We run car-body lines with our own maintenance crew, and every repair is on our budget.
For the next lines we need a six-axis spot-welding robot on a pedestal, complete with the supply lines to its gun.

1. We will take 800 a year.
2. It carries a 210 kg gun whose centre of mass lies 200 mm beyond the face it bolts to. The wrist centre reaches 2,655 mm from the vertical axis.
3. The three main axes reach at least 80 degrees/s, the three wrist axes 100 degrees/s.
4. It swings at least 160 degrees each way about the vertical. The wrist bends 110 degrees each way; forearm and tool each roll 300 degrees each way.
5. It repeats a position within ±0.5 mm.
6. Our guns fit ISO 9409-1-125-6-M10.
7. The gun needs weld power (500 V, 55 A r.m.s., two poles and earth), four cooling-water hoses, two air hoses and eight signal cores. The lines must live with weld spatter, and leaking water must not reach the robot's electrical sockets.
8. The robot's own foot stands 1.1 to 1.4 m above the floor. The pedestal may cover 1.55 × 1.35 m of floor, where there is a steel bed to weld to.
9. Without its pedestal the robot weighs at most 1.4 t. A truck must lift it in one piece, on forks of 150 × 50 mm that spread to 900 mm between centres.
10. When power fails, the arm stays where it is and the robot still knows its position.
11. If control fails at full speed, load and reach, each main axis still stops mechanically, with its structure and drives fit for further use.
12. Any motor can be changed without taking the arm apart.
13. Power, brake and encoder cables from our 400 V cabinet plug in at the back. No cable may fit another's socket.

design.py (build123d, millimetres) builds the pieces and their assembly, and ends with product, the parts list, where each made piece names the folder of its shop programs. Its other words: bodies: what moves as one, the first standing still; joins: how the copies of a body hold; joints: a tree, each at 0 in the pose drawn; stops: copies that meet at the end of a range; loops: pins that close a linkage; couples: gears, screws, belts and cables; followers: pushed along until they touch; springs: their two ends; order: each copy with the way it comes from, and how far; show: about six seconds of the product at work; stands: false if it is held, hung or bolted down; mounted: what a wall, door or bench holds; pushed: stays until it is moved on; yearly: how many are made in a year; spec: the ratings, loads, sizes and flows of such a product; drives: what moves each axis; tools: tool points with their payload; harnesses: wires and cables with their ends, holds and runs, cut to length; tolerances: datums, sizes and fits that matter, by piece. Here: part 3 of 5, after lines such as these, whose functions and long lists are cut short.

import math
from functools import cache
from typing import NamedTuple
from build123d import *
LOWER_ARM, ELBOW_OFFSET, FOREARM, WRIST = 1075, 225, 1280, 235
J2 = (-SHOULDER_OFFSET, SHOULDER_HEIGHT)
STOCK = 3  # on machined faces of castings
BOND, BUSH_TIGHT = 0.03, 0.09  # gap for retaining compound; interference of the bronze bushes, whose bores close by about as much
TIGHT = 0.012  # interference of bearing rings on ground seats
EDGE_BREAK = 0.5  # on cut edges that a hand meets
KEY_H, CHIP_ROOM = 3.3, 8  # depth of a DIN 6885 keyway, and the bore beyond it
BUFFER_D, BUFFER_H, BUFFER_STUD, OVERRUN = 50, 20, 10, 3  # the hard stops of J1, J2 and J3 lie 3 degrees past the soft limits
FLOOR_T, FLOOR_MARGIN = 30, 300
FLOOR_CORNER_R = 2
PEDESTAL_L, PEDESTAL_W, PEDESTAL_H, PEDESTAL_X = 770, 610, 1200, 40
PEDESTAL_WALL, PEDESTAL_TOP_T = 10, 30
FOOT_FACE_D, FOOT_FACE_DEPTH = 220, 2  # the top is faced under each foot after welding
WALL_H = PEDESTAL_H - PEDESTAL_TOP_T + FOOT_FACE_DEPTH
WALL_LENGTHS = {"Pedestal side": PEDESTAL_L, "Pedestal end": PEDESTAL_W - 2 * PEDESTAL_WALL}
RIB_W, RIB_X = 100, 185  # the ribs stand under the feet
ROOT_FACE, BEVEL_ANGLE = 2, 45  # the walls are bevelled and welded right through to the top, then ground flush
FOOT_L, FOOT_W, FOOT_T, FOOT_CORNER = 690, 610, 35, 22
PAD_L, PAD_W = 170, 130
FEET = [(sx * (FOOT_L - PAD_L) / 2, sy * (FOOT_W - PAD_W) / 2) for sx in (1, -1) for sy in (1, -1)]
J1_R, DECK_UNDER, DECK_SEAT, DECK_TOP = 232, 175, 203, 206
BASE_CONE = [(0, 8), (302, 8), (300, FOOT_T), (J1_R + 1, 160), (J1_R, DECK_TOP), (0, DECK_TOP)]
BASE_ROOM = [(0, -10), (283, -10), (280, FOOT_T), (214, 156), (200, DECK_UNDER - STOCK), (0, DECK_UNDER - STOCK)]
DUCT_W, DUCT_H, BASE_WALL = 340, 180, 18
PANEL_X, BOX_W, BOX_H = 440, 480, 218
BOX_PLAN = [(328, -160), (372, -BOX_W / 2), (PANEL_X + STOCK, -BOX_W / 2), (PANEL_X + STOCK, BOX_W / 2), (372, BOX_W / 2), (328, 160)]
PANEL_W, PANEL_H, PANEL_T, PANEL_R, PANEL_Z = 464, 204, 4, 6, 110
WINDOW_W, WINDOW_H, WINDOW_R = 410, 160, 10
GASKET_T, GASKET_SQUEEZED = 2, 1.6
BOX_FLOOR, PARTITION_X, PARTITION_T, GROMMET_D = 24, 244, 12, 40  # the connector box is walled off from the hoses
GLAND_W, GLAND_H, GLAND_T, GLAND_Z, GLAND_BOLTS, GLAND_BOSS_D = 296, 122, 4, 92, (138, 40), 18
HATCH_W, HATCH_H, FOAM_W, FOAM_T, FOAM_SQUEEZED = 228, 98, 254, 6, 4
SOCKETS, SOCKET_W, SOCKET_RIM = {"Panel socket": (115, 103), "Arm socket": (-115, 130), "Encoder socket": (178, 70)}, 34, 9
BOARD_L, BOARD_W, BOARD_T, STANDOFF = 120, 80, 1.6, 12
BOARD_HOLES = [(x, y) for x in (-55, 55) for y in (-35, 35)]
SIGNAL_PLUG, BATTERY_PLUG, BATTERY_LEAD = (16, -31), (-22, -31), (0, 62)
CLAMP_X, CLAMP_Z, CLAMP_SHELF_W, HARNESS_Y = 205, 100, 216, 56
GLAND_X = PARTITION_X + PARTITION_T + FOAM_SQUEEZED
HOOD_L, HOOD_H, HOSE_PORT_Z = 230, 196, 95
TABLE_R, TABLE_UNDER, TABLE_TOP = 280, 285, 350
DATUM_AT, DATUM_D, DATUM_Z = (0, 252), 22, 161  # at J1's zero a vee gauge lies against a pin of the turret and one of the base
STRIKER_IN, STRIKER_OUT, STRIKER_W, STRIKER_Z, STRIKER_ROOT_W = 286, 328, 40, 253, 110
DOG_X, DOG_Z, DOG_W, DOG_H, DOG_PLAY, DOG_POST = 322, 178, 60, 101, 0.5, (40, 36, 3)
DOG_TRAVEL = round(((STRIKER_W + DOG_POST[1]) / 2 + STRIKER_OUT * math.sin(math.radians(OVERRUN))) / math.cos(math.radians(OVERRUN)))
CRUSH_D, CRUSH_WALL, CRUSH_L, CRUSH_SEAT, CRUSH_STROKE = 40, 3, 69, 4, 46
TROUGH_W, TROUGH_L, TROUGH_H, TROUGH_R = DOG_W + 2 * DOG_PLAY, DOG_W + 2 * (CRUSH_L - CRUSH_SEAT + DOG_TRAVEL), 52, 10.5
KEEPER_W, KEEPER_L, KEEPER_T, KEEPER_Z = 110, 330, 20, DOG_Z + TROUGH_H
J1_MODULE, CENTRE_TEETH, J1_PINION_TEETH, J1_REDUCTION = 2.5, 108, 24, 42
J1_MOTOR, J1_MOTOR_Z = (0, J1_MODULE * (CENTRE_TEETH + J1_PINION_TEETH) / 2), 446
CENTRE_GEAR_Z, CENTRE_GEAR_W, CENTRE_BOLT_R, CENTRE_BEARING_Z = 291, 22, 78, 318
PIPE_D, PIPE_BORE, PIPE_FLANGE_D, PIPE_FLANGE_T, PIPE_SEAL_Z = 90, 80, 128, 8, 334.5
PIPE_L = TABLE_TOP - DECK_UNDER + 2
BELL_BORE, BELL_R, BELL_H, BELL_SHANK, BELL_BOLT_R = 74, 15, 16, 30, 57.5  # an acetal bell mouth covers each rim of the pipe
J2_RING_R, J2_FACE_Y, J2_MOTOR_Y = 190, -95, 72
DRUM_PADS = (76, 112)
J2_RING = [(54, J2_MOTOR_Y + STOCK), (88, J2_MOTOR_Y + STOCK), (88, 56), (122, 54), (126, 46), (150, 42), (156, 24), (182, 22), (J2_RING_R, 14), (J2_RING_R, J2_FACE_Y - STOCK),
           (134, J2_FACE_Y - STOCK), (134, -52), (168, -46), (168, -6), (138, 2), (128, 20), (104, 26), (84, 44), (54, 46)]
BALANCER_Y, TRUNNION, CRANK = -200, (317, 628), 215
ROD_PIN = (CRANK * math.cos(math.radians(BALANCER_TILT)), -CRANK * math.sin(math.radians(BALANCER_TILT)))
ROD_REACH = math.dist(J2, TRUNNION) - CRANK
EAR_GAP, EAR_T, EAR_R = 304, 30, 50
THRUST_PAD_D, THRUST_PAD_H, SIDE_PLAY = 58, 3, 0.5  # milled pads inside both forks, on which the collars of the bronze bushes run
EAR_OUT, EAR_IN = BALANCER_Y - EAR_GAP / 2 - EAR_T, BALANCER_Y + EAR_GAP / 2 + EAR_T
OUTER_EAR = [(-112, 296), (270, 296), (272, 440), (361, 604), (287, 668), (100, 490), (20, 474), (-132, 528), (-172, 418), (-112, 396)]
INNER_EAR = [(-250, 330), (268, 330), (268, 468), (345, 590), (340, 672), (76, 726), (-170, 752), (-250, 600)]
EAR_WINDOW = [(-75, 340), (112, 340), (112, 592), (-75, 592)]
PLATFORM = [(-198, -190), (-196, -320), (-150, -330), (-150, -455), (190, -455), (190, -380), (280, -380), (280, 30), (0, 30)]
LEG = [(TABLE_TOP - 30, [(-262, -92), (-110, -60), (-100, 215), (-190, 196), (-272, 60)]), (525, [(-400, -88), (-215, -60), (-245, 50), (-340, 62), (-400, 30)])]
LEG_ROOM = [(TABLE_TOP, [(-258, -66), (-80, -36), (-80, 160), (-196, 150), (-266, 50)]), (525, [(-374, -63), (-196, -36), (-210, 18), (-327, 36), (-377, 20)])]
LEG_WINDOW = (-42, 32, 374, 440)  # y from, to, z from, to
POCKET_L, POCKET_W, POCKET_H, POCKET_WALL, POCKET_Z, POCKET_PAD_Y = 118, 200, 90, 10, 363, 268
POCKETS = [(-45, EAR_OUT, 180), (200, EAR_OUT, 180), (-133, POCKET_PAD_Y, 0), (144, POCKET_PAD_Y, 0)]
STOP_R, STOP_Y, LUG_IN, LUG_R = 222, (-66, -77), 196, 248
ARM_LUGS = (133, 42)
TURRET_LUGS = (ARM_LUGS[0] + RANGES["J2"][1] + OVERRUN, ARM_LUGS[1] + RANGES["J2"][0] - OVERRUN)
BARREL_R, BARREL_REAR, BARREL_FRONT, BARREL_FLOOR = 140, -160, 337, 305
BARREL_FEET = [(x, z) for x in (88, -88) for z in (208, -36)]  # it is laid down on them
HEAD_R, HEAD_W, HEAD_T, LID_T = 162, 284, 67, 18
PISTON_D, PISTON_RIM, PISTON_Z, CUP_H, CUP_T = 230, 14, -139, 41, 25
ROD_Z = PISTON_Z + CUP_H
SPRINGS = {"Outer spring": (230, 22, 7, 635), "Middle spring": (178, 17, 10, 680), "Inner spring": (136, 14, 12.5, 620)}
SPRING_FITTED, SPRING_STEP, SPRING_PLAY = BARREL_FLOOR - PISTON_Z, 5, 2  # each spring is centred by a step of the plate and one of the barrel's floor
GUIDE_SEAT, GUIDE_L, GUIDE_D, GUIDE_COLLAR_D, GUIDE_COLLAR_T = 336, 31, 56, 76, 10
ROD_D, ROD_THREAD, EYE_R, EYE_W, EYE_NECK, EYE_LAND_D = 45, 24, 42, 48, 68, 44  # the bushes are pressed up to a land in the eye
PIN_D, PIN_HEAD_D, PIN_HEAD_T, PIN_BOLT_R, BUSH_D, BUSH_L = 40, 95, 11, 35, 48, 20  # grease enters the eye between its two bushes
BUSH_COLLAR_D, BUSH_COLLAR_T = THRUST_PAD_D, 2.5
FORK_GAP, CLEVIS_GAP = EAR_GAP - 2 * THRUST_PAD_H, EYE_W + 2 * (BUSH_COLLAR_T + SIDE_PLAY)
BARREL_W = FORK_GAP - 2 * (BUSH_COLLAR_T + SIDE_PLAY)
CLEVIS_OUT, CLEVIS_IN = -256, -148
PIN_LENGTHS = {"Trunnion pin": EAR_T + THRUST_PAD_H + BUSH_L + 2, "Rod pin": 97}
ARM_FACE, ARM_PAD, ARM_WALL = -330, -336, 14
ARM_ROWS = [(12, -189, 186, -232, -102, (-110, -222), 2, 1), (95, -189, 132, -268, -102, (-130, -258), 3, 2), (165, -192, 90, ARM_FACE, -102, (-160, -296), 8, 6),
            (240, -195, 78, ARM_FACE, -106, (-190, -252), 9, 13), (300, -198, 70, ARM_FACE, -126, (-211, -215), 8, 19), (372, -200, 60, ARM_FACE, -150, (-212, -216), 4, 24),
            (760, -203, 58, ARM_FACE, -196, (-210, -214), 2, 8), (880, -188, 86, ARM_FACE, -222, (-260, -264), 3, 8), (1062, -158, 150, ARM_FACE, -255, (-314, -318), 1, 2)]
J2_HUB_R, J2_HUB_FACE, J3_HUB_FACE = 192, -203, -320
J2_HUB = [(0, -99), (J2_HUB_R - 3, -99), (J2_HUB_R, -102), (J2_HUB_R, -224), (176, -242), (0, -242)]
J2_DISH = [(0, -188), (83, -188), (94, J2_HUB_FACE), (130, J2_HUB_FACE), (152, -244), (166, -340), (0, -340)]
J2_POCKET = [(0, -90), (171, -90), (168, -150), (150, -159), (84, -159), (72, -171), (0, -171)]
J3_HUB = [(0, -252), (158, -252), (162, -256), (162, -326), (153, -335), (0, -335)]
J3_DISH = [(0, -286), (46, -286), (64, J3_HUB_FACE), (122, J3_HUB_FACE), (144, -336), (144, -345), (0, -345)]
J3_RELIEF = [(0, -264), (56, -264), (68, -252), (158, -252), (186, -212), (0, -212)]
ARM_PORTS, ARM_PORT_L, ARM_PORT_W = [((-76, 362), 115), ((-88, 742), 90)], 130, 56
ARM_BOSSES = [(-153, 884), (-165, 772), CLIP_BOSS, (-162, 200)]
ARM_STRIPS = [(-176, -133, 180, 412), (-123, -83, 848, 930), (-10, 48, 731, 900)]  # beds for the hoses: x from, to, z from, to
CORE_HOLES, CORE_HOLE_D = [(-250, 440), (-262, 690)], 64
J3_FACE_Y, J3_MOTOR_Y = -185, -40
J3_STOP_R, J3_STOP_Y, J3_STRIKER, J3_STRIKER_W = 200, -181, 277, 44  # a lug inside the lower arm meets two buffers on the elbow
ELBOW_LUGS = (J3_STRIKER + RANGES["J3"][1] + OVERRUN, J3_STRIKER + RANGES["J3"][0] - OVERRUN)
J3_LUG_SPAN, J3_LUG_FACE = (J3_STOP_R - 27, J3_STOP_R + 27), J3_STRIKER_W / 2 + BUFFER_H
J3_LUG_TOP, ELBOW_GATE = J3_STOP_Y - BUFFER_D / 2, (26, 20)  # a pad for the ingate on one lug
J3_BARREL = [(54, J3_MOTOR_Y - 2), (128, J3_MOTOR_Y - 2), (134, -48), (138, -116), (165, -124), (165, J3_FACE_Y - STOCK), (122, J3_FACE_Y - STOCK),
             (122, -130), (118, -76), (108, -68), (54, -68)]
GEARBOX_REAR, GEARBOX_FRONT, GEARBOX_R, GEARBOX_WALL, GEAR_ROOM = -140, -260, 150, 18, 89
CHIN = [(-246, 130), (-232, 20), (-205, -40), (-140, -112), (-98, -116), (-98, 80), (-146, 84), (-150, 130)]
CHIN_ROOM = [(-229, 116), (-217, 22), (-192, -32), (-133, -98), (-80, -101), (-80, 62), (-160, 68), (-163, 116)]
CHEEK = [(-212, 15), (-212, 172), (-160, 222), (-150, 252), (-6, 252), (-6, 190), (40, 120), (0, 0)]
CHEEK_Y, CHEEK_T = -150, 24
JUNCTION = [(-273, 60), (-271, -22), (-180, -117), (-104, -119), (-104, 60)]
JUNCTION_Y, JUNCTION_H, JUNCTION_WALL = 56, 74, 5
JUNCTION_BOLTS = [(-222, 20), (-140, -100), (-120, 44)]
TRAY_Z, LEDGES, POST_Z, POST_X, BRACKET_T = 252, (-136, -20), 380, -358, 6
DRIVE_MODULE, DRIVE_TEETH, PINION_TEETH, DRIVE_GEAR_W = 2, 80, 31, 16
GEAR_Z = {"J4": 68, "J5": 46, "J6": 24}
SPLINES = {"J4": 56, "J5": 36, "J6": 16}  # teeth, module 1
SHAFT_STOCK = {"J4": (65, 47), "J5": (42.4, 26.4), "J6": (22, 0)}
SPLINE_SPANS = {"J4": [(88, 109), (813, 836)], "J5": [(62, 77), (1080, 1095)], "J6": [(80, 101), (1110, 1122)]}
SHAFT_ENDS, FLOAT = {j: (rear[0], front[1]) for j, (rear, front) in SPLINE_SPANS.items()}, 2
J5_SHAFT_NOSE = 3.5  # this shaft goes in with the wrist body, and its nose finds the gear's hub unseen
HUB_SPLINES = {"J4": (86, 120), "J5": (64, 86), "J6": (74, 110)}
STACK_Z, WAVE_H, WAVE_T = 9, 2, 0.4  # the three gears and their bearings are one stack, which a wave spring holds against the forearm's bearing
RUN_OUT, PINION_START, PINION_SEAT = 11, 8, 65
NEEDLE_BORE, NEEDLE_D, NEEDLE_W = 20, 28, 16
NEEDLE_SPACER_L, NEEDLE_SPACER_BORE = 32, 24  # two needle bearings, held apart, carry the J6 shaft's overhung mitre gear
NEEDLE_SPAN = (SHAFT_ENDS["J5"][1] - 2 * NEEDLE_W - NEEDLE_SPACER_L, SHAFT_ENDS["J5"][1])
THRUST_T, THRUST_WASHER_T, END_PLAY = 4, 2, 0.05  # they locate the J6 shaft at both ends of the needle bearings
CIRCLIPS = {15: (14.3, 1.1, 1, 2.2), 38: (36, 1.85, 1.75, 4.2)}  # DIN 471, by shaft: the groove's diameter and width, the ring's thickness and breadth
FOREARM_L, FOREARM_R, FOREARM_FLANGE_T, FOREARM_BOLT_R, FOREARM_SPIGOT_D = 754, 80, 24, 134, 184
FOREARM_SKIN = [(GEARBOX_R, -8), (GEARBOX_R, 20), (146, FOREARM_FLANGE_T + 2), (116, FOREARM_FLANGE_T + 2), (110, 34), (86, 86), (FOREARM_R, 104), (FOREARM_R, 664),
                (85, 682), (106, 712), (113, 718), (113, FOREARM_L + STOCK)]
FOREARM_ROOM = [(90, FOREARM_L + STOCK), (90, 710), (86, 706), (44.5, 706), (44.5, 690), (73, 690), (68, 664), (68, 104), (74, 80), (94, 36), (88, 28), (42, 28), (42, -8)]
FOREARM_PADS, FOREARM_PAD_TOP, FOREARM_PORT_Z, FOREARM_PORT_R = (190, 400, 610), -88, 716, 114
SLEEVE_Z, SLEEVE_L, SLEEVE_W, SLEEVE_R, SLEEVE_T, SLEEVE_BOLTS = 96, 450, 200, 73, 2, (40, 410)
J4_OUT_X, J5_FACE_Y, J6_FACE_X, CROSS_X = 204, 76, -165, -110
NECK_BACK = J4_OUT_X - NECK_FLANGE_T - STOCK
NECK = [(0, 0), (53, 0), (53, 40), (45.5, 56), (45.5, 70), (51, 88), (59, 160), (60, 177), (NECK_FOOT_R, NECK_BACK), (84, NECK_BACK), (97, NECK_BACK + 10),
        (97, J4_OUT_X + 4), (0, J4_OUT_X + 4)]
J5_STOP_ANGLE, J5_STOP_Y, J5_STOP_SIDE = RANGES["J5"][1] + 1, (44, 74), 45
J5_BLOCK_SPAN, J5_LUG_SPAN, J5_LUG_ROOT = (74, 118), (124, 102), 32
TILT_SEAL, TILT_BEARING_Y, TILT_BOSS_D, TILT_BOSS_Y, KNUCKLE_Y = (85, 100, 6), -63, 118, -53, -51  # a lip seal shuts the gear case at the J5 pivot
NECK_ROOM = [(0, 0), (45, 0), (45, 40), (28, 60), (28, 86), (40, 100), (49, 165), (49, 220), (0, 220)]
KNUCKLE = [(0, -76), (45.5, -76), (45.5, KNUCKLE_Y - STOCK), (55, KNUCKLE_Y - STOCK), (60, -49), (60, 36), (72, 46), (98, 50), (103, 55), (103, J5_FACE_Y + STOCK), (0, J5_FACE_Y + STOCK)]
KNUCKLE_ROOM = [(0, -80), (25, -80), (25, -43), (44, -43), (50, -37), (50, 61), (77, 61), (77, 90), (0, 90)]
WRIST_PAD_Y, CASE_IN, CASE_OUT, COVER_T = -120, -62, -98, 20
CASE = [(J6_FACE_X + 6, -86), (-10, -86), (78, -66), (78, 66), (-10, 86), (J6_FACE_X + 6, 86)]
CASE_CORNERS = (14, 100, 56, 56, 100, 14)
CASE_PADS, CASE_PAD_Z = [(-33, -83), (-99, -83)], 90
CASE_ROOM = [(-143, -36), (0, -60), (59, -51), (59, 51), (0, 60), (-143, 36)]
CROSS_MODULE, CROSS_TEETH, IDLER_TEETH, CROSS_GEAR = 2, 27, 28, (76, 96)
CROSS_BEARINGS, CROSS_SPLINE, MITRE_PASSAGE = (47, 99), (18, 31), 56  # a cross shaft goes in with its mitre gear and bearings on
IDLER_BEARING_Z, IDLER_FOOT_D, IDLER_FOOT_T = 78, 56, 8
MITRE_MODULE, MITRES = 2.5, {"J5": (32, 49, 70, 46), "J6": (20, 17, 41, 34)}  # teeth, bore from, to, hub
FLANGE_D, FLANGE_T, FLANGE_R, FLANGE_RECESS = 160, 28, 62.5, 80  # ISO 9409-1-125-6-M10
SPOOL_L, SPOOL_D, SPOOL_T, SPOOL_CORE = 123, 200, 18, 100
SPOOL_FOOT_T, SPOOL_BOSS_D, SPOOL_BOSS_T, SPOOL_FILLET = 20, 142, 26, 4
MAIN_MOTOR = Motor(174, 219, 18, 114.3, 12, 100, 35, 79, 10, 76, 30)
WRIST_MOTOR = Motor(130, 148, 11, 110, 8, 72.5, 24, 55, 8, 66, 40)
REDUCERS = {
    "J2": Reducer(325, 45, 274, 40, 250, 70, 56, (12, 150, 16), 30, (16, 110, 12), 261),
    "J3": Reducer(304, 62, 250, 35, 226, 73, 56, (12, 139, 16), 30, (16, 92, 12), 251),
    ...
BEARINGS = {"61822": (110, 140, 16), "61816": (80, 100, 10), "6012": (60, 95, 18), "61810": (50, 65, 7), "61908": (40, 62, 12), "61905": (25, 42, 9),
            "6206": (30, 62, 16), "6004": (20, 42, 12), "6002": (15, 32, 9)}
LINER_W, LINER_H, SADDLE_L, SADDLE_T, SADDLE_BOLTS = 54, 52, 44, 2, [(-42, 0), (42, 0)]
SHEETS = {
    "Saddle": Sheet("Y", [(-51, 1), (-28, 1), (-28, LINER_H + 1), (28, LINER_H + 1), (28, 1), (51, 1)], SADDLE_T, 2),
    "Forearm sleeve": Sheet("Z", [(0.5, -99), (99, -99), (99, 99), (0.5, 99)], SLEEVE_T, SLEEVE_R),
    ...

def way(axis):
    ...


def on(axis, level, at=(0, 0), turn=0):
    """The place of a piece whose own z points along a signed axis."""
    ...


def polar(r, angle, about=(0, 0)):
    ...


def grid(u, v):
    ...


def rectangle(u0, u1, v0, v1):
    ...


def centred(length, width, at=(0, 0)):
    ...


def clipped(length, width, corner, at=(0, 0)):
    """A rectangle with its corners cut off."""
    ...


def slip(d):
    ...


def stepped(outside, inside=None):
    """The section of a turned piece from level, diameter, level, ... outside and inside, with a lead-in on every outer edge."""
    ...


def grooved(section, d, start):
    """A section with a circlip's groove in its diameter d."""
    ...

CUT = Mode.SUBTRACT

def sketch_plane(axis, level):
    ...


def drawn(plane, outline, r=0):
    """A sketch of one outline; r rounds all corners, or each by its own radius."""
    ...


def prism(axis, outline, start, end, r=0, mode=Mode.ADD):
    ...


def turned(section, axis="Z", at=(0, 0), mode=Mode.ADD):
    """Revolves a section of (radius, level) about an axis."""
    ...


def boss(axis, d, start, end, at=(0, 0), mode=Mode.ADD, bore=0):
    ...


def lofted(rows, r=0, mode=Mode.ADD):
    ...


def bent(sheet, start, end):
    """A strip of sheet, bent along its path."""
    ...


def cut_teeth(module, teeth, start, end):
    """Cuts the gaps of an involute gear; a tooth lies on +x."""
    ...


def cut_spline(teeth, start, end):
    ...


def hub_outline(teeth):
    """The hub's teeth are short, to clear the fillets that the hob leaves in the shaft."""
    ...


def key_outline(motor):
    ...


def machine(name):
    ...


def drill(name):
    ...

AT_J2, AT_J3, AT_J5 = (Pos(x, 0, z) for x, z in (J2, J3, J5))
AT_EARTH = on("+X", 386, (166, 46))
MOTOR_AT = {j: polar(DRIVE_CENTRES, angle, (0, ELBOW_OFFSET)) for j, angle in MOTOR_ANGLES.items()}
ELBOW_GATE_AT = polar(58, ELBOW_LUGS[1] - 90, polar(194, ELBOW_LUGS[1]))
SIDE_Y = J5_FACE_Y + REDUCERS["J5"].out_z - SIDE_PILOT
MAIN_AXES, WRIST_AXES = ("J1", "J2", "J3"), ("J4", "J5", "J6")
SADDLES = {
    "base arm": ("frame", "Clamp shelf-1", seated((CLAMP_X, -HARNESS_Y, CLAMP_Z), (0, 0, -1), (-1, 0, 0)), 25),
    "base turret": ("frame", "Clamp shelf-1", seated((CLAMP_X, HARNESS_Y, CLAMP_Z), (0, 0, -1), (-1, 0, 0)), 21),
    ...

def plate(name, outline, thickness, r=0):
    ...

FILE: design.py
def floor_plate_blank():
    return plate("Floor plate", centred(PEDESTAL_L + 2 * FLOOR_MARGIN, PEDESTAL_W + 2 * FLOOR_MARGIN), FLOOR_T, FLOOR_CORNER_R)


def make_floor_plate():
    with BuildPart() as floor:
        add(floor_plate_blank())
        chamfer(floor.faces().sort_by(Axis.Z)[-1].edges(), EDGE_BREAK)
    return floor.part


def wall_blank(name):
    return plate(name, centred(WALL_LENGTHS[name], WALL_H), PEDESTAL_WALL)


def pedestal_wall(name, corners=False):
    """corners: its upright edges are the corners of the box."""
    top, fall = WALL_H / 2, (PEDESTAL_WALL - ROOT_FACE) / math.tan(math.radians(BEVEL_ANGLE))
    with BuildPart() as wall:
        add(wall_blank(name))
        if corners:
            chamfer(wall.faces().sort_by(Axis.Z)[-1].edges().filter_by(Axis.Y), EDGE_BREAK)
        prism("X", [(top, ROOT_FACE), (top, PEDESTAL_WALL), (top - fall, PEDESTAL_WALL)], -PEDESTAL_L / 2, PEDESTAL_L / 2, mode=CUT)
    return wall.part


def make_pedestal_side():
    return pedestal_wall("Pedestal side", corners=True)


def make_pedestal_end():
    return pedestal_wall("Pedestal end")


def make_pedestal_rib():
    return plate("Pedestal rib", clipped(RIB_W, WALL_H, 15), PEDESTAL_WALL)


def pedestal_top_blank():
    """It lies on the walls, so that no seam is under the robot's feet."""
    with BuildPart() as top:
        prism("Z", centred(PEDESTAL_L, PEDESTAL_W, (PEDESTAL_X, 0)), FOOT_FACE_DEPTH - PEDESTAL_TOP_T, FOOT_FACE_DEPTH)
    return top.part


def make_pedestal_top():
    with BuildPart() as top:
        add(pedestal_top_blank())
        chamfer(top.faces().sort_by(Axis.Z)[-1].edges(), EDGE_BREAK)
    return finished("Pedestal top", top.part)


# ================================================================ base and J1
def finished(name, casting):
    with BuildPart() as piece:
        add(casting)
        machine(name)
        drill(name)
    return piece.part

def base_casting():
    with BuildPart() as base:
        prism("Z", clipped(FOOT_L, FOOT_W, FOOT_CORNER), 8, FOOT_T)
        for at in FEET:
            prism("Z", clipped(PAD_L, PAD_W, FOOT_CORNER, at), -STOCK, 8)
        prism("X", rectangle(-DUCT_W / 2, DUCT_W / 2, 10, DUCT_H), 100, 350, (0, 0, 12, 12))
        prism("Z", BOX_PLAN, 6, BOX_H, (10, 10, 0, 0, 10, 10))
        # Trough on the far side, with the post of the datum pin
        prism("Y", [(-HOOD_L / 2 - 18, 10), (HOOD_L / 2, 10), (HOOD_L / 2, 122), (-60, 122), (-60, HOOD_H), (-HOOD_L / 2 - 18, HOOD_H)], 170, FOOT_W / 2 - 1, (0, 0, 8, 8, 8, 8))
        prism("Z", rectangle(-110, 95, 248, 286), 70, HOOD_H + 1, 10, CUT)
        prism("Y", rectangle(-105, 95, 80, 140), FOOT_W / 2 - 5, FOOT_W / 2, (14, 14, 0, 14), CUT)
        prism("Z", rectangle(-16, 16, 215, DATUM_AT[1] + 16), 60, DATUM_Z, 6)
        turned(BASE_CONE)
        prism("X", [(-90, 20), (90, 20), (70, 52), (-70, 52)], -FOOT_L / 2 + 4, -270)
        prism("X", [(-70, FOOT_T), (70, FOOT_T), (64, 45), (-64, 45)], -FOOT_L / 2, -FOOT_L / 2 + 9, mode=CUT)
        turned(BASE_ROOM, mode=CUT)
        inside, roof = DUCT_W / 2 - BASE_WALL, DUCT_H - BASE_WALL
        prism("X", rectangle(-inside, inside, -10, roof), 100, PARTITION_X, (0, 0, 10, 10), CUT)
        # The connector box: a closed room behind the partition
        prism("X", rectangle(-inside - 5, inside + 5, 8, roof + 5), PARTITION_X, 300)
        prism("X", rectangle(-inside, inside, BOX_FLOOR, roof), PARTITION_X + PARTITION_T, 370, 10, CUT)
        prism("Z", [(346, -150), (384, -222), (424, -222), (424, 222), (384, 222), (346, 150)], BOX_FLOOR, BOX_H - BASE_WALL, 8, CUT)
        prism("X", centred(WINDOW_W, WINDOW_H, (0, PANEL_Z)), 400, PANEL_X + STOCK, WINDOW_R, CUT)
        prism("X", centred(HATCH_W, HATCH_H, (0, GLAND_Z)), PARTITION_X, GLAND_X, 4, CUT)
        for y, z in grid(*GLAND_BOLTS):
            boss("X", GLAND_BOSS_D, PARTITION_X - 10, GLAND_X, (y, GLAND_Z + z))
        # Pad and trough of the J1 stop
        prism("Z", centred(KEEPER_W + 2, DUCT_W, (DOG_X, 0)), roof, KEEPER_Z + STOCK, 10)
        prism("Z", centred(TROUGH_W - 2 * STOCK, TROUGH_L - 2 * STOCK, (DOG_X, 0)), DOG_Z + STOCK, KEEPER_Z + STOCK, TROUGH_R, CUT)
        extrude(drawn(Plane(AT_EARTH), rectangle(-12, 12, -28, 12), 4), -42)
        boss("Z", PIPE_D - 2 * STOCK, 100, DECK_TOP + 1, mode=CUT)
        with Locations(Pos(0, 0, HOSE_PORT_Z) * Rot(0, 0, 48) * on("+X", 255)):
            Cylinder(36, 130, mode=CUT)
    return base.part


def make_base():
    return finished("Base", base_casting())


def make_connector_panel():
    with BuildPart() as panel:
        prism("Z", centred(PANEL_W, PANEL_H), 0, PANEL_T, PANEL_R)
        for y, pitch in SOCKETS.values():
            prism("Z", centred(SOCKET_W + 1, pitch - 2 * SOCKET_RIM + 1, (y, 0)), 0, PANEL_T, 2, CUT)
        boss("Z", 13, 0, PANEL_T, BATTERY_LEAD, CUT)
        for at in BOARD_HOLES:
            boss("Z", 4.2, 0, PANEL_T, at, CUT)
        drill("Connector panel")
    return panel.part


def make_panel_gasket():
    with BuildPart() as gasket:
        prism("Z", centred(PANEL_W, PANEL_H), 0, GASKET_T, PANEL_R)
        prism("Z", centred(WINDOW_W, WINDOW_H), 0, GASKET_T, WINDOW_R, CUT)
        drill("Panel gasket")
    return gasket.part


def make_gland_plate():
    with BuildPart() as gland:
        prism("Z", centred(GLAND_W, GLAND_H), 0, GLAND_T, 10)
        for side in (1, -1):
            boss("Z", GROMMET_D, 0, GLAND_T, (side * HARNESS_Y, CLAMP_Z - LINER_H / 2 - GLAND_Z), CUT)
        drill("Gland plate")
    return gland.part


def make_gland_gasket():
    """Closed-cell foam, thick enough for the cast wall; the wall's bosses limit its squeeze."""
    with BuildPart() as gasket:
        prism("Z", centred(FOAM_W, GLAND_H), 0, FOAM_T, PANEL_R)
        prism("Z", centred(HATCH_W, HATCH_H), 0, FOAM_T, PANEL_R, CUT)
    return gasket.part


def make_clamp_shelf():
    return bracket("Clamp shelf", -CLAMP_SHELF_W / 2, CLAMP_SHELF_W / 2)


def make_stop_keeper():
    with BuildPart() as keeper:
        prism("Z", centred(KEEPER_W, KEEPER_L), 0, KEEPER_T, 10)
        prism("Z", centred(DOG_POST[0] + 4 * DOG_PLAY, DOG_POST[1] + 2 * (DOG_TRAVEL + CRUSH_STROKE + 3)), 0, KEEPER_T, DOG_POST[2], CUT)
        drill("Stop keeper")
    return keeper.part


def stop_dog_blank():
    with BuildPart() as blank:
        prism("Z", centred(DOG_W, DOG_W), 0, DOG_H)
    return blank.part


def make_stop_dog():
    return finished("Stop dog", stop_dog_blank())


def make_crush_tube():
    return tube(CRUSH_D, CRUSH_D - 2 * CRUSH_WALL, CRUSH_L)


def make_encoder_board():
    with BuildPart() as board:
        prism("Z", centred(BOARD_L, BOARD_W), 0, BOARD_T)
        for at in BOARD_HOLES:
            boss("Z", 3.2, 0, BOARD_T, at, CUT)
    return board.part


def tip_d(module, teeth):
    return module * (teeth + 2)


def spline_steps(j):
    """Diameters of a spline's blank and of the hob's run-out beside it."""
    return SPLINES[j] + 2, SPLINES[j] - 2.7


def hub_bore(j):
    """The bore that a hub's spline is broached in."""
    return HUB_SPLINES[j][0], SPLINES[j] - 2, HUB_SPLINES[j][1]


def shaft_section(j, rear, front, inside):
    """A drive shaft: from each end a spline, its run-out, and the given steps toward the stock."""
    (a, b), (c, d), (tip, neck) = *SPLINE_SPANS[j], spline_steps(j)
    return stepped((a, tip, b, neck, b + RUN_OUT, *rear, SHAFT_STOCK[j][0], *front, c - RUN_OUT, neck, c, tip, d), inside)


def nosed(section, size):
    """A section with a longer lead-in on its first edge."""
    (_, z), (r, _) = section[:2]
    return [(r - size, z), (r, z + size), *section[2:]]


def bell_section(shank, rim):
    return [*stepped((-BELL_SHANK, shank, 0, rim, BELL_H))[:-2], (BELL_BORE / 2, BELL_H), (BELL_BORE / 2, 8 - BELL_SHANK), (BELL_BORE / 2 + 1.5, -BELL_SHANK)]


def pinion_section(j):
    start, end = GEAR_Z[j] - 1, GEAR_Z[j] + DRIVE_GEAR_W + 1
    nose, well = ((38, PINION_SEAT), ()) if end < PINION_SEAT else ((), (15, end))
    return stepped((PINION_START, 38, start, tip_d(DRIVE_MODULE, PINION_TEETH), end, *nose), (PINION_START, WRIST_MOTOR.shaft, WRIST_MOTOR.shaft_l, 9, PINION_SEAT, *well))


DRIVE_TIP = tip_d(DRIVE_MODULE, DRIVE_TEETH)
J1_TEETH_Z = (J1_MOTOR_Z - CENTRE_GEAR_Z - CENTRE_GEAR_W - 2, J1_MOTOR_Z - CENTRE_GEAR_Z + 1)
ROD_L = ROD_REACH - EYE_NECK - ROD_Z
ROD_THREADS = [(-50, -22), (ROD_L + 7, ROD_L + 38)]
SPRING_SPIGOTS = [d - 2 * wire - SPRING_PLAY for d, wire, _, _ in SPRINGS.values()]
CROSS_SEATS = [(CROSS_BEARINGS[0] + 1, 30 + TIGHT, CROSS_BEARINGS[0] + BEARINGS["6206"][2]), (CROSS_BEARINGS[1], 20 + TIGHT, CROSS_BEARINGS[1] + BEARINGS["6004"][2])]
# Sections of the turned pieces
TURNED = {
    "Cable pipe": stepped((-PIPE_FLANGE_T, PIPE_FLANGE_D, 0, slip(PIPE_D), PIPE_L), (-PIPE_FLANGE_T, PIPE_BORE, PIPE_L)),
    "Lower bell mouth": bell_section(slip(PIPE_BORE), PIPE_FLANGE_D),
    "Upper bell mouth": bell_section(PIPE_BORE + BUSH_TIGHT, BELL_BORE + 2 * BELL_R + 4),
    "Centre gear": stepped((0, tip_d(J1_MODULE, CENTRE_TEETH), CENTRE_GEAR_W, 118, 27, 110 + TIGHT, 43), (0, 96, 43)),
    "J1 pinion": stepped((34, 52, J1_TEETH_Z[0], tip_d(J1_MODULE, J1_PINION_TEETH), J1_TEETH_Z[1]), (34, MAIN_MOTOR.shaft, MAIN_MOTOR.shaft_l, 9, 133, 15, J1_TEETH_Z[1])),
    "Balancer lid": stepped((-5, slip(242), 0, 2 * BARREL_R, LID_T)),
    "Rod guide": stepped((-GUIDE_L, GUIDE_D + BUSH_TIGHT, 0, GUIDE_COLLAR_D, GUIDE_COLLAR_T), (-GUIDE_L, ROD_D + BUSH_TIGHT, GUIDE_COLLAR_T)),
    "Pivot bush": stepped((0, BUSH_D + BUSH_TIGHT, BUSH_L, BUSH_COLLAR_D, BUSH_L + BUSH_COLLAR_T), (0, PIN_D + BUSH_TIGHT, BUSH_L + BUSH_COLLAR_T)),
    "Balancer rod": stepped((ROD_THREADS[0][0], ROD_THREAD, ROD_THREADS[0][1], 19.5, -15, slip(28), 0, ROD_D - 0.06, ROD_L, 19.5, ROD_THREADS[1][0], ROD_THREAD, ROD_THREADS[1][1])),
    "Spring plate": stepped((-PISTON_RIM, PISTON_D, 0, SPRING_SPIGOTS[0], SPRING_STEP, SPRING_SPIGOTS[1], 2 * SPRING_STEP, SPRING_SPIGOTS[2], CUP_H),
                            (-PISTON_RIM, 56, CUP_H - CUP_T, 28, CUP_H)),
    **{name: stepped((-length, slip(PIN_D), 0, PIN_HEAD_D, PIN_HEAD_T)) for name, length in PIN_LENGTHS.items()},
    **{f"{j} pinion": pinion_section(j) for j in WRIST_AXES},
    "J4 gear": stepped((63, 78, GEAR_Z["J4"], DRIVE_TIP, GEAR_Z["J4"] + DRIVE_GEAR_W, 69, HUB_SPLINES["J4"][1]), (63, 65 - TIGHT, 70, 60, *hub_bore("J4"))),
    "J5 gear": stepped((42, 56, GEAR_Z["J5"], DRIVE_TIP, GEAR_Z["J5"] + DRIVE_GEAR_W, 54, 63, 50 + TIGHT, HUB_SPLINES["J5"][1]), (42, 42 - TIGHT, 50, 39, *hub_bore("J5"))),
    "J6 gear": stepped((STACK_Z, 25 + TIGHT, 18, 30, GEAR_Z["J6"], DRIVE_TIP, GEAR_Z["J6"] + DRIVE_GEAR_W, 30, 41, 25 + TIGHT, 50, 23, HUB_SPLINES["J6"][1]), (STACK_Z, 19, *hub_bore("J6"))),
    "J4 shaft": shaft_section("J4", (60 + TIGHT, 138), (), (SHAFT_ENDS["J4"][0], SHAFT_STOCK["J4"][1], SHAFT_ENDS["J4"][1])),
    "J5 shaft": grooved(nosed(shaft_section("J5", (38, 91), (1056, 40 + TIGHT), (SHAFT_ENDS["J5"][0], SHAFT_STOCK["J5"][1], NEEDLE_SPAN[0], NEEDLE_D - TIGHT, NEEDLE_SPAN[1])),
                              J5_SHAFT_NOSE), 38, FOREARM + GEARBOX_REAR - MITRES["J5"][1]),
    "J6 shaft": shaft_section("J6", (), (NEEDLE_SPAN[0] - THRUST_WASHER_T, NEEDLE_BORE), None),
    "Needle spacer": stepped((0, slip(NEEDLE_D), NEEDLE_SPACER_L), (0, NEEDLE_SPACER_BORE, NEEDLE_SPACER_L)),
    "Cross shaft": stepped((CROSS_SPLINE[0], spline_steps("J6")[0], CROSS_SPLINE[1], spline_steps("J6")[1], CROSS_SPLINE[1] + RUN_OUT, slip(20),
                            *CROSS_SEATS[0], 36, CROSS_GEAR[0], tip_d(CROSS_MODULE, CROSS_TEETH), CROSS_GEAR[1], 26, *CROSS_SEATS[1])),
    "Idler": stepped((CROSS_GEAR[0], tip_d(CROSS_MODULE, IDLER_TEETH), CROSS_GEAR[1]), (CROSS_GEAR[0], 28, IDLER_BEARING_Z, 32 - TIGHT, CROSS_GEAR[1])),
    "Idler pin": grooved(stepped((75, 15, CROSS_GEAR[1], 20, -CASE_OUT, IDLER_FOOT_D - BOND, IDLER_FOOT_T - CASE_OUT)), 15, IDLER_BEARING_Z - CIRCLIPS[15][1]),
    "Tool flange": stepped((-4, FLANGE_D, FLANGE_T), (-4, REDUCERS["J6"].out, 0, 0, FLANGE_T - 8, FLANGE_RECESS, FLANGE_T)),
    "Hose spool": stepped((-6, slip(FLANGE_RECESS), 0, FLANGE_D, SPOOL_FOOT_T, SPOOL_CORE, SPOOL_L - SPOOL_BOSS_T, SPOOL_BOSS_D, SPOOL_L - SPOOL_T, SPOOL_D, SPOOL_L - 3, FLANGE_D, SPOOL_L),
                          (-6, 50, SPOOL_L - 24, 0, SPOOL_L - 8, FLANGE_RECESS, SPOOL_L)),
}
# Teeth: module, count, from, to
TEETH = {
    "Centre gear": (J1_MODULE, CENTRE_TEETH, 0, CENTRE_GEAR_W),
    "J1 pinion": (J1_MODULE, J1_PINION_TEETH, *J1_TEETH_Z),
    **{f"{j} pinion": (DRIVE_MODULE, PINION_TEETH, z - 1, z + DRIVE_GEAR_W + 1) for j, z in GEAR_Z.items()},
    **{f"{j} gear": (DRIVE_MODULE, DRIVE_TEETH, z, z + DRIVE_GEAR_W) for j, z in GEAR_Z.items()},
    "Cross shaft": (CROSS_MODULE, CROSS_TEETH, *CROSS_GEAR),
    "Idler": (CROSS_MODULE, IDLER_TEETH, *CROSS_GEAR),
}


def turned_piece(name):
    with BuildPart() as piece:
        turned(TURNED[name])
        if name in TEETH:
            cut_teeth(*TEETH[name])
        drill(name)
    return piece.part


def pinion(name, motor):
    with BuildPart() as piece:
        turned(TURNED[name])
        cut_teeth(*TEETH[name])
        prism("Z", key_outline(motor), 0, motor.shaft_l - CHIP_ROOM, mode=CUT)  # DIN 6885 keyway
    return piece.part


def make_cable_pipe():
    return turned_piece("Cable pipe")


def bell_mouth(name):
    with BuildPart() as bell:
        turned(TURNED[name])
        fillet(bell.faces().sort_by(Axis.Z)[-1].inner_wires()[0].edges(), BELL_R)
        drill(name)
    return bell.part


def make_lower_bell_mouth():
    return bell_mouth("Lower bell mouth")


def make_upper_bell_mouth():
    return bell_mouth("Upper bell mouth")


def make_centre_gear():
    return turned_piece("Centre gear")


def make_j1_pinion():
    return pinion("J1 pinion", MAIN_MOTOR)


# ================================================================ turret
def lug(angle, inner, outer, start, end, about=(0, 0)):
    """Outline of a stop lug: its striking face lies start beside the ray at angle, its back slopes from end."""
    return [polar(side, angle + 90, polar(r, angle, about)) for r, side in ((inner, start), (outer, start), (outer, (start + end) / 2), (inner, end))]


def thrust_pads(gap, at):
    for side in (1, -1):
        boss("Y", THRUST_PAD_D, BALANCER_Y + side * (gap / 2 - STOCK), BALANCER_Y + side * (gap / 2 + THRUST_PAD_H), at)


def turret_casting():
    with BuildPart() as turret:
        turned([(0, TABLE_UNDER - STOCK), (TABLE_R, TABLE_UNDER - STOCK), (TABLE_R, 296), (POCKET_PAD_Y - 1, 299), (POCKET_PAD_Y - 2, 344), (POCKET_PAD_Y - 8, TABLE_TOP), (0, TABLE_TOP)])
        prism("Z", PLATFORM, 294, 317, 8)
        lofted(LEG, 14)
        prism("Y", [(-STRIKER_OUT, STRIKER_Z), (-STRIKER_IN, STRIKER_Z), (-STRIKER_IN, 288), (-258, 288), (-258, 330), (-290, 368), (-STRIKER_OUT, 350)],
              -STRIKER_W / 2, STRIKER_W / 2, (4, 4, 0, 0, 0, 0, 10))
        prism("Z", [(-250, -STRIKER_ROOT_W / 2), (-250, STRIKER_ROOT_W / 2), (-STRIKER_OUT, STRIKER_W / 2), (-STRIKER_OUT, -STRIKER_W / 2)], 288, 340)
        prism("Y", INNER_EAR, EAR_IN - EAR_T, EAR_IN, (0, 0, 60, 0, 0, 0, 0, 0))
        prism("Y", [(x, max(z, TABLE_TOP)) for x, z in EAR_WINDOW], EAR_IN - EAR_T - 1, EAR_IN + 1, (0, 0, 40, 40), CUT)
        lofted(LEG_ROOM, 12, CUT)
        prism("X", rectangle(*LEG_WINDOW), -360, -260, 20, CUT)
        prism("Y", OUTER_EAR, EAR_OUT, EAR_OUT + EAR_T, (0, 0, 60, 0, 0, 60, 60, 0, 0, 20))
        prism("Y", [OUTER_EAR[7], OUTER_EAR[8], (-150, 410), (-110, 520)], EAR_OUT, -276)  # shelf for the cable saddle
        for pad in (rectangle(222, 256, 420, 528), rectangle(138, 185, 431, 468)):
            prism("Y", pad, EAR_OUT - 8, EAR_OUT + 1, 6)
        extrude(drawn(Plane(SADDLES["table"][2]), centred(106, 48), 4), 50, dir=(0, 0, -1))  # ramp, from which the arm harness arches into the pipe
        prism("Y", rectangle(75, 211, 690, 742), EAR_IN - EAR_T, EAR_IN, 6)
        boss("Y", 2 * EAR_R, EAR_OUT - STOCK, EAR_OUT + EAR_T, TRUNNION)
        boss("Y", 2 * EAR_R, EAR_IN - EAR_T, EAR_IN + STOCK, TRUNNION)
        thrust_pads(FORK_GAP, TRUNNION)
        boss("Y", PIN_D - 2 * STOCK, EAR_OUT - STOCK, EAR_IN + STOCK, TRUNNION, CUT)
        # Shoulder drum with its stop lugs
        prism("Y", lug(TURRET_LUGS[0], 165, LUG_R, BUFFER_H, BUFFER_H + 60, J2), -93, 18, 4)
        prism("Y", lug(TURRET_LUGS[1], 165, LUG_R, -BUFFER_H, -BUFFER_H - 56, J2), -93, -30)
        prism("Y", lug(TURRET_LUGS[1], LUG_IN, LUG_R, -BUFFER_H, -BUFFER_H - 44, J2), STOP_Y[1] - BUFFER_D / 2, -92)
        boss("Y", 2 * J2_RING_R - 16, J2_FACE_Y - 10, 20, J2, CUT)
        turned(J2_RING, "Y", J2)
        prism("Y", clipped(186, 186, 14, J2), 48, J2_MOTOR_Y + STOCK)
        boss("Y", 108, 46, J2_MOTOR_Y + STOCK, J2, CUT)
        boss("Y", 30, 20, 76, (-255, 828))
        for angle in DRUM_PADS:
            extrude(drawn(Plane(AT_J2 * on("-Y", 0, turn=angle) * on("+X", J2_RING_R + 1)), rectangle(-32, 32, -10, 56), 6), -10)
        prism("Y", [(-408, 346), (-408, 454), (-380, 454), (-250, 400), (-215, 320), (-290, 346)], -134, -84, 4)  # horn for the front saddle
        # Seat of the J1 motor, and pads for the fork pockets
        boss("Z", 140, TABLE_TOP - 5, J1_MOTOR_Z - 10, J1_MOTOR)
        prism("Z", clipped(180, 180, 18, J1_MOTOR), J1_MOTOR_Z - 22, J1_MOTOR_Z + STOCK)
        for x, y, _ in POCKETS[2:]:
            top = POCKET_Z + POCKET_H / 2 - 15
            prism("X", [(150, 302), (y, 302), (y, top), (y - 40, top), (y - 70, 360), (150, 360)], x - POCKET_L / 2 + 4, x + POCKET_L / 2 - 4, 4)
        turned([(0, 270), (198, 270), (198, 290), (202, 294), (202, 316), (198, 320), (100, 320), (84, CENTRE_BEARING_Z - STOCK), (67, CENTRE_BEARING_Z - STOCK), (67, 330), (62, 336), (50, 336), (50, 351), (0, 351)], mode=CUT)
        turned([(0, 312), (35, 312), (38, 340), (54, 356), (54, 460), (0, 460)], "Z", J1_MOTOR, CUT)
    return turret.part


def make_turret():
    return finished("Turret", turret_casting())


def make_fork_pocket():
    with BuildPart() as pocket:
        prism("X", centred(POCKET_W, POCKET_H, (POCKET_W / 2, 0)), -POCKET_L / 2, POCKET_L / 2, 2 * POCKET_WALL)
        prism("X", centred(POCKET_W - 2 * POCKET_WALL, POCKET_H - 2 * POCKET_WALL, (POCKET_W / 2, 0)), -POCKET_L / 2, POCKET_L / 2, POCKET_WALL, CUT)
        drill("Fork pocket")
    return pocket.part


# ================================================================ lower arm
def arm_section(row, wall=0):
    z, front, rear, outer, inner, creases, out_fall, in_fall = row
    front, rear, outer, inner = front + wall, rear - wall, outer + wall, inner - wall
    return z, [(front + out_fall, outer), (rear, outer), (rear, inner), (front + in_fall, inner), *([] if wall else [(front, y) for y in creases])]


def arm_room():
    with BuildPart(mode=Mode.PRIVATE) as room:
        lofted([arm_section(row, ARM_WALL) for row in ARM_ROWS[1:]], 12)
        boss("Y", 2 * J2_HUB_R - 16, ARM_FACE, 0, mode=CUT)
        turned([(0, ARM_FACE), (156, ARM_FACE), (170, -262), (200, -220), (0, -220)], "Y", (0, LOWER_ARM), CUT)
    return room.part


def lower_arm_casting():
    with BuildPart() as arm:
        lofted([arm_section(row) for row in ARM_ROWS], (6, 10, 10, 5, 0, 0))
        turned(J2_HUB, "Y")
        turned(J3_HUB, "Y", (0, LOWER_ARM))
        # Clevis for the balancer rod
        clevis = [(120, 110), polar(EAR_R - 1, 55, ROD_PIN), polar(EAR_R - 1, -65, ROD_PIN), (130, -110)]
        prism("Y", clevis, CLEVIS_OUT + 6, CLEVIS_IN - 2)
        boss("Y", 2 * EAR_R, CLEVIS_OUT - STOCK, CLEVIS_IN, ROD_PIN)
        prism("Y", [(169, -130), (300, -130), (300, 130), (169, 130)], BALANCER_Y - CLEVIS_GAP / 2 - THRUST_PAD_H, BALANCER_Y + CLEVIS_GAP / 2 + THRUST_PAD_H, mode=CUT)
        thrust_pads(CLEVIS_GAP, ROD_PIN)
        # Stop lugs, which reach over the turret's drum
        for angle, back, reach in zip(ARM_LUGS, (-76, 76), (8, STOP_Y[1] + BUFFER_D / 2)):
            prism("Y", lug(angle, 170, LUG_R, 0, back), -150, -100, 4)
            prism("Y", lug(angle, LUG_IN, LUG_R, 0, back * 0.8), -102, reach, 4)
        prism("X", rectangle(-222, -103, -10, 10), -J2_HUB_R - 4, 10 - J2_HUB_R, 3)  # flat for the zero mark
        boss("Y", 24, CLEVIS_OUT + 1, CLEVIS_OUT + 10, (162, -60))
        turned(J2_DISH, "Y", mode=CUT)
        turned(J2_POCKET, "Y", mode=CUT)
        turned(J3_DISH, "Y", (0, LOWER_ARM), CUT)
        turned(J3_RELIEF, "Y", (0, LOWER_ARM), CUT)
        striker = [polar(side, J3_STRIKER + 90, polar(r, J3_STRIKER, (0, LOWER_ARM))) for r, side in rectangle(*J3_LUG_SPAN, -J3_STRIKER_W / 2, J3_STRIKER_W / 2)]
        prism("Y", striker, -240, J3_STOP_Y + BUFFER_D / 2, 4)
        for at in ARM_BOSSES:
            boss("Y", 34, ARM_PAD, ARM_FACE + 5, at)
        for strip in ARM_STRIPS:
            prism("Y", rectangle(*strip), ARM_PAD, ARM_FACE + 5, 6)
        for _, host, at, _ in SADDLES.values():
            if host == "Lower arm-1":
                extrude(drawn(Plane(AT_J2.inverse() * at), centred(106, 30), 6), -26)
        add(arm_room(), mode=CUT)
        for at, angle in ARM_PORTS:
            with BuildSketch(sketch_plane("Y", ARM_FACE - 1)):
                with Locations(at):
                    SlotOverall(ARM_PORT_L, ARM_PORT_W, rotation=angle)
            extrude(amount=-ARM_WALL - 6, mode=CUT)
        for at in CORE_HOLES:
            boss("X", CORE_HOLE_D, 20, 100, at, CUT)
    return arm.part


def make_lower_arm():
    return finished("Lower arm", lower_arm_casting())


# ================================================================ balancer
def balancer_barrel_casting():
    with BuildPart() as barrel:
        turned([(0, BARREL_FRONT - HEAD_T), (HEAD_R - 6, BARREL_FRONT - HEAD_T), (HEAD_R, BARREL_FRONT - HEAD_T + 8), (HEAD_R, BARREL_FRONT - 10),
                (HEAD_R - 4, BARREL_FRONT - 6), (0, BARREL_FRONT - 6)])
        prism("Z", centred(HEAD_W, 2 * HEAD_R - 8), 0, BARREL_FRONT, mode=Mode.INTERSECT)
        boss("Z", 2 * BARREL_R, BARREL_REAR - STOCK, BARREL_FRONT - 10)
        boss("Z", 90, BARREL_FLOOR, GUIDE_SEAT + STOCK)
        prism("Y", centred(50, 40, (0, BARREL_FRONT - HEAD_T / 2)), -HEAD_R - 4, -BARREL_R, 6)
        boss("X", 84, -BARREL_W / 2 - STOCK, BARREL_W / 2 + STOCK)
        for at in BARREL_FEET:
            boss("Y", 32, 80, BARREL_R + 6, at)
        steps = [(d / 2 + SPRING_PLAY, BARREL_FLOOR + (k + end) * SPRING_STEP) for k, (d, *_) in enumerate(SPRINGS.values()) for end in (-1, 0)]
        turned([(0, -170), (119, -170), (119, -132), (129, -118), (129, -56), (120, -44), (120, 44), (129, 56), (129, steps[0][1] - 8), (121, steps[0][1]), *steps,
                (48, steps[-1][1]), (45, GUIDE_SEAT - GUIDE_L), (25, GUIDE_SEAT - GUIDE_L), (25, 350), (0, 350)], mode=CUT)
    return barrel.part


def make_balancer_barrel():
    return finished("Balancer barrel", balancer_barrel_casting())


def make_balancer_lid():
    return turned_piece("Balancer lid")


def make_rod_guide():
    return turned_piece("Rod guide")


def make_pivot_bush():
    return turned_piece("Pivot bush")


def make_balancer_rod():
    return turned_piece("Balancer rod")


def make_spring_plate():
    return turned_piece("Spring plate")


def make_trunnion_pin():
    return turned_piece("Trunnion pin")


def make_rod_pin():
    return turned_piece("Rod pin")


def rod_eye_casting():
    with BuildPart() as eye:
        with BuildSketch(Plane.YZ) as outline:
            Circle(EYE_R)
            with Locations((0, -EYE_NECK / 2)):
                Rectangle(EYE_W, EYE_NECK)
            fillet(outline.vertices().group_by(Axis.Y)[1], 12)
        extrude(amount=EYE_W / 2 + STOCK, both=True)
        boss("X", EYE_LAND_D - 2 * STOCK, -EYE_W, EYE_W, mode=CUT)
    return eye.part


def make_rod_eye():
    return finished("Rod eye", rod_eye_casting())

def tube(d, bore, length):
    with BuildPart() as piece:
        boss("Z", d, 0, length, bore=bore)
    return piece.part


def coil(name):
    d, wire, _, _ = SPRINGS[name]
    return tube(d, d - 2 * wire, SPRING_FITTED)


def make_outer_spring():
    return coil("Outer spring")


def make_middle_spring():
    return coil("Middle spring")


def make_inner_spring():
    return coil("Inner spring")


# ================================================================ elbow and forearm
def elbow_housing_casting():
    axis, floor = (0, ELBOW_OFFSET), GEARBOX_REAR - GEARBOX_WALL
    with BuildPart() as elbow:
        prism("Y", CHIN, CHEEK_Y + 10, JUNCTION_Y, (0, 60, 60, 20, 0, 0, 0, 0))
        prism("Y", CHIN_ROOM, CHEEK_Y + CHEEK_T, JUNCTION_Y - 18, (10, 40, 40, 10, 0, 0, 10, 10), CUT)
        prism("Y", CHEEK, CHEEK_Y, CHEEK_Y + CHEEK_T, (10, 40, 0, 0, 0, 30, 0, 0))
        for x in LEDGES:  # under the service tray
            prism("X", [(-130, TRAY_Z), (J3_FACE_Y, TRAY_Z), (J3_FACE_Y, TRAY_Z - 26), (-130, TRAY_Z - 62)], x - 13, x + 13)
        prism("Y", rectangle(-112, -44, 190, 270), CHEEK_Y - 1, CHEEK_Y + CHEEK_T + 1, 25, CUT)
        prism("X", [(-136, TRAY_Z + 1), (-125, TRAY_Z - 26), (-125, TRAY_Z + 1)], -60, 0, mode=CUT)
        prism("Y", centred(40, 34, (-222, 8)), -152, -104, 6)
        for y in (-80, 10):
            boss("Z", 26, -124, -90, (-135, y))
        prism("Y", [(max(x, GEARBOX_FRONT + 1), z) for x, z in JUNCTION], JUNCTION_Y - 10, JUNCTION_Y, 14)  # floor of the junction box
        for angle, side in zip(ELBOW_LUGS, (1, -1)):
            prism("Y", lug(angle, 120, J3_LUG_SPAN[1], side * J3_LUG_FACE, side * 102), J3_FACE_Y + 1, CHEEK_Y + CHEEK_T - 2, 4)
            prism("Y", lug(angle, *J3_LUG_SPAN, side * J3_LUG_FACE, side * 86), J3_LUG_TOP, J3_FACE_Y + 2, 4)
        prism("Y", centred(*ELBOW_GATE, ELBOW_GATE_AT), J3_LUG_TOP - STOCK, J3_LUG_TOP)
        boss("Y", 250, J3_FACE_Y, J3_MOTOR_Y - 10, mode=CUT)
        turned(J3_BARREL, "Y")
        prism("Y", clipped(178, 178, 8), J3_MOTOR_Y - 4, J3_MOTOR_Y + STOCK)
        boss("Y", 108, J3_MOTOR_Y - 5, J3_MOTOR_Y + 5, mode=CUT)
        # Gear case of the wrist drive, with a lobe and a pad for each motor
        turned([(0, GEARBOX_REAR), (128, GEARBOX_REAR), (134, GEARBOX_REAR - 6), (134, -222), (GEARBOX_R, -230), (GEARBOX_R, GEARBOX_FRONT - STOCK), (0, GEARBOX_FRONT - STOCK)], "X", axis)
        for at in MOTOR_AT.values():
            turned([(0, floor), (62, floor), (50, floor - 20), (50, -232), (40, -242), (0, -242)], "X", at)
            prism("X", clipped(134, 134, 8, at), floor - 6, GEARBOX_REAR + STOCK)
        boss("Y", 26, MOTOR_AT["J5"][0], MOTOR_AT["J5"][0] + 56, (-196, MOTOR_AT["J5"][1]))
        prism("Z", rectangle(-250, -196, -30, 46), 340, POST_Z, 8)
        turned([(0, floor), (110, floor), (118, floor - 8), (118, -221), (110, GEARBOX_REAR - GEAR_ROOM), (89, GEARBOX_REAR - GEAR_ROOM), (89, -270), (0, -270)], "X", axis, CUT)
        for at in MOTOR_AT.values():
            boss("X", 74, GEARBOX_REAR - GEAR_ROOM + 1, GEARBOX_REAR + 5, at, CUT)
    return elbow.part


def make_elbow_housing():
    return finished("Elbow housing", elbow_housing_casting())


def junction_cover_casting():
    with BuildPart() as cover:
        rim = drawn(sketch_plane("Y", -STOCK), JUNCTION, 14)
        extrude(rim, JUNCTION_H + STOCK, dir=way("Y"))
        fillet(cover.faces().sort_by(Axis.Y)[-1].edges(), 5)
        with BuildSketch(sketch_plane("Y", -STOCK)) as room:
            add(drawn(Plane.XY, JUNCTION, 14))
            offset(amount=-JUNCTION_WALL)
        extrude(room.sketch, JUNCTION_H + STOCK - JUNCTION_WALL, dir=way("Y"), mode=CUT)
        for at in JUNCTION_BOLTS:
            turned([(0, -STOCK), (8, -STOCK), (10, JUNCTION_H - 2), (0, JUNCTION_H - 2)], "Y", at)
    return cover.part


def make_junction_cover():
    return finished("Junction cover", junction_cover_casting())


def drive_gear(j):
    with BuildPart() as gear:
        turned(TURNED[f"{j} gear"])
        cut_teeth(*TEETH[f"{j} gear"])
        prism("Z", hub_outline(SPLINES[j]), 0, GEARBOX_REAR - GEARBOX_FRONT, mode=CUT)
    return gear.part


def drive_shaft(j):
    with BuildPart() as shaft:
        turned(TURNED[f"{j} shaft"])
        for span in SPLINE_SPANS[j]:
            cut_spline(SPLINES[j], *span)
        drill(f"{j} shaft")
    return shaft.part


def make_j4_pinion():
    return pinion("J4 pinion", WRIST_MOTOR)


def make_j5_pinion():
    return pinion("J5 pinion", WRIST_MOTOR)


def make_j6_pinion():
    return pinion("J6 pinion", WRIST_MOTOR)


def make_j4_gear():
    return drive_gear("J4")


def make_j5_gear():
    return drive_gear("J5")


def make_j6_gear():
    return drive_gear("J6")


def make_j4_shaft():
    return drive_shaft("J4")


def make_j5_shaft():
    return drive_shaft("J5")


def make_j6_shaft():
    return drive_shaft("J6")


def make_needle_spacer():
    return turned_piece("Needle spacer")


def forearm_casting():
    with BuildPart() as forearm:
        turned([(0, FOREARM_SKIN[0][1]), *FOREARM_SKIN, (0, FOREARM_SKIN[-1][1])])
        reach = SLEEVE_W / 2 - SLEEVE_T
        for z in SLEEVE_BOLTS:
            turned([(0, -reach), (12, -reach), (18, -70), (18, 70), (12, reach), (0, reach)], "X", (0, SLEEVE_Z + z))
        for z in FOREARM_PADS:  # for equipment, along the top
            prism("Y", centred(76, 26, (0, z)), FOREARM_PAD_TOP, -60, 12)
        prism("X", rectangle(-8, 8, 84, 684), -FOREARM_R - 4, FOREARM_R + 4)  # a rib along each side
        boss("Y", 24, -FOREARM_PORT_R, FOREARM_PORT_R, (0, FOREARM_PORT_Z))
        turned([(0, FOREARM_ROOM[0][1]), *FOREARM_ROOM, (0, FOREARM_ROOM[-1][1])], mode=CUT)
    return forearm.part


def make_forearm():
    return finished("Forearm", forearm_casting())


def make_forearm_sleeve():
    with BuildPart() as half:
        bent(SHEETS["Forearm sleeve"], 0, SLEEVE_L)
        drill("Forearm sleeve")
    return half.part


# ================================================================ wrist
def wrist_body_casting():
    with BuildPart() as body:
        turned(NECK, "X")
        turned(KNUCKLE, "Y")
        prism("Y", rectangle(NECK_BACK, 207, -44, 44), WRIST_PAD_Y, -WRIST_PAD_Y, 5)  # a pad for equipment on each side
        half = lug(180 - J5_STOP_ANGLE, *J5_BLOCK_SPAN, -J5_STOP_SIDE, -J5_STOP_SIDE - J5_LUG_ROOT)[:3]
        prism("Y", [*half, *[(x, -z) for x, z in half[::-1]]], *J5_STOP_Y, 2)  # stop block
        turned(NECK_ROOM, "X", mode=CUT)
        turned(KNUCKLE_ROOM, "Y", mode=CUT)
    return body.part


def make_wrist_body():
    return finished("Wrist body", wrist_body_casting())


def tilt_housing_casting():
    cross = (CROSS_X, 0)
    with BuildPart() as housing:
        prism("Y", CASE, CASE_OUT - STOCK, CASE_IN, CASE_CORNERS)
        turned([(0, J6_FACE_X - STOCK), (95, J6_FACE_X - STOCK), (95, -147), (92, -144), (52, -138), (37, -118), (37, CROSS_X), (0, CROSS_X)], "X")
        turned([(0, -70), (40, -70), (40, 36), (34, 42), (0, 42)], "Y", cross)
        for at in CASE_PADS:
            prism("Z", centred(30, 24, at), -CASE_PAD_Z, CASE_PAD_Z, 4)
        prism("Y", rectangle(J6_FACE_X + 6, -122, -76, 76), 44, SIDE_Y + STOCK, 8)  # post for the side plate
        for side in (1, -1):
            prism("Y", lug(180, *J5_LUG_SPAN, side * J5_STOP_SIDE, side * (J5_STOP_SIDE - J5_LUG_ROOT)), *J5_STOP_Y, (0, 2, 2, 0))  # stop lug
        boss("Y", TILT_BOSS_D, CASE_IN, TILT_BOSS_Y)
        prism("Y", CASE_ROOM, CASE_OUT - 5, -74, (30, 80, 45, 45, 80, 30), CUT)
        boss("Y", 100 - 2 * STOCK, -80, TILT_BOSS_Y, mode=CUT)
        turned([(0, -80), (25, -80), (25, -43), (30, -43), (30, 24), (24, 30), (0, 30)], "Y", cross, CUT)
        turned([(0, -170), (67, -170), (67, -155), (32, -155), (29.5, -120), (29.5, CROSS_X), (0, CROSS_X)], "X", mode=CUT)
    return housing.part


def make_tilt_housing():
    return finished("Tilt housing", tilt_housing_casting())


def gear_cover_casting():
    with BuildPart() as cover:
        extrude(drawn(Plane.XY.offset(-STOCK), CASE, CASE_CORNERS), COVER_T + STOCK, taper=3)
        fillet(cover.faces().sort_by(Axis.Z)[-1].edges(), 4)
    return cover.part


def make_gear_cover():
    return finished("Gear cover", gear_cover_casting())
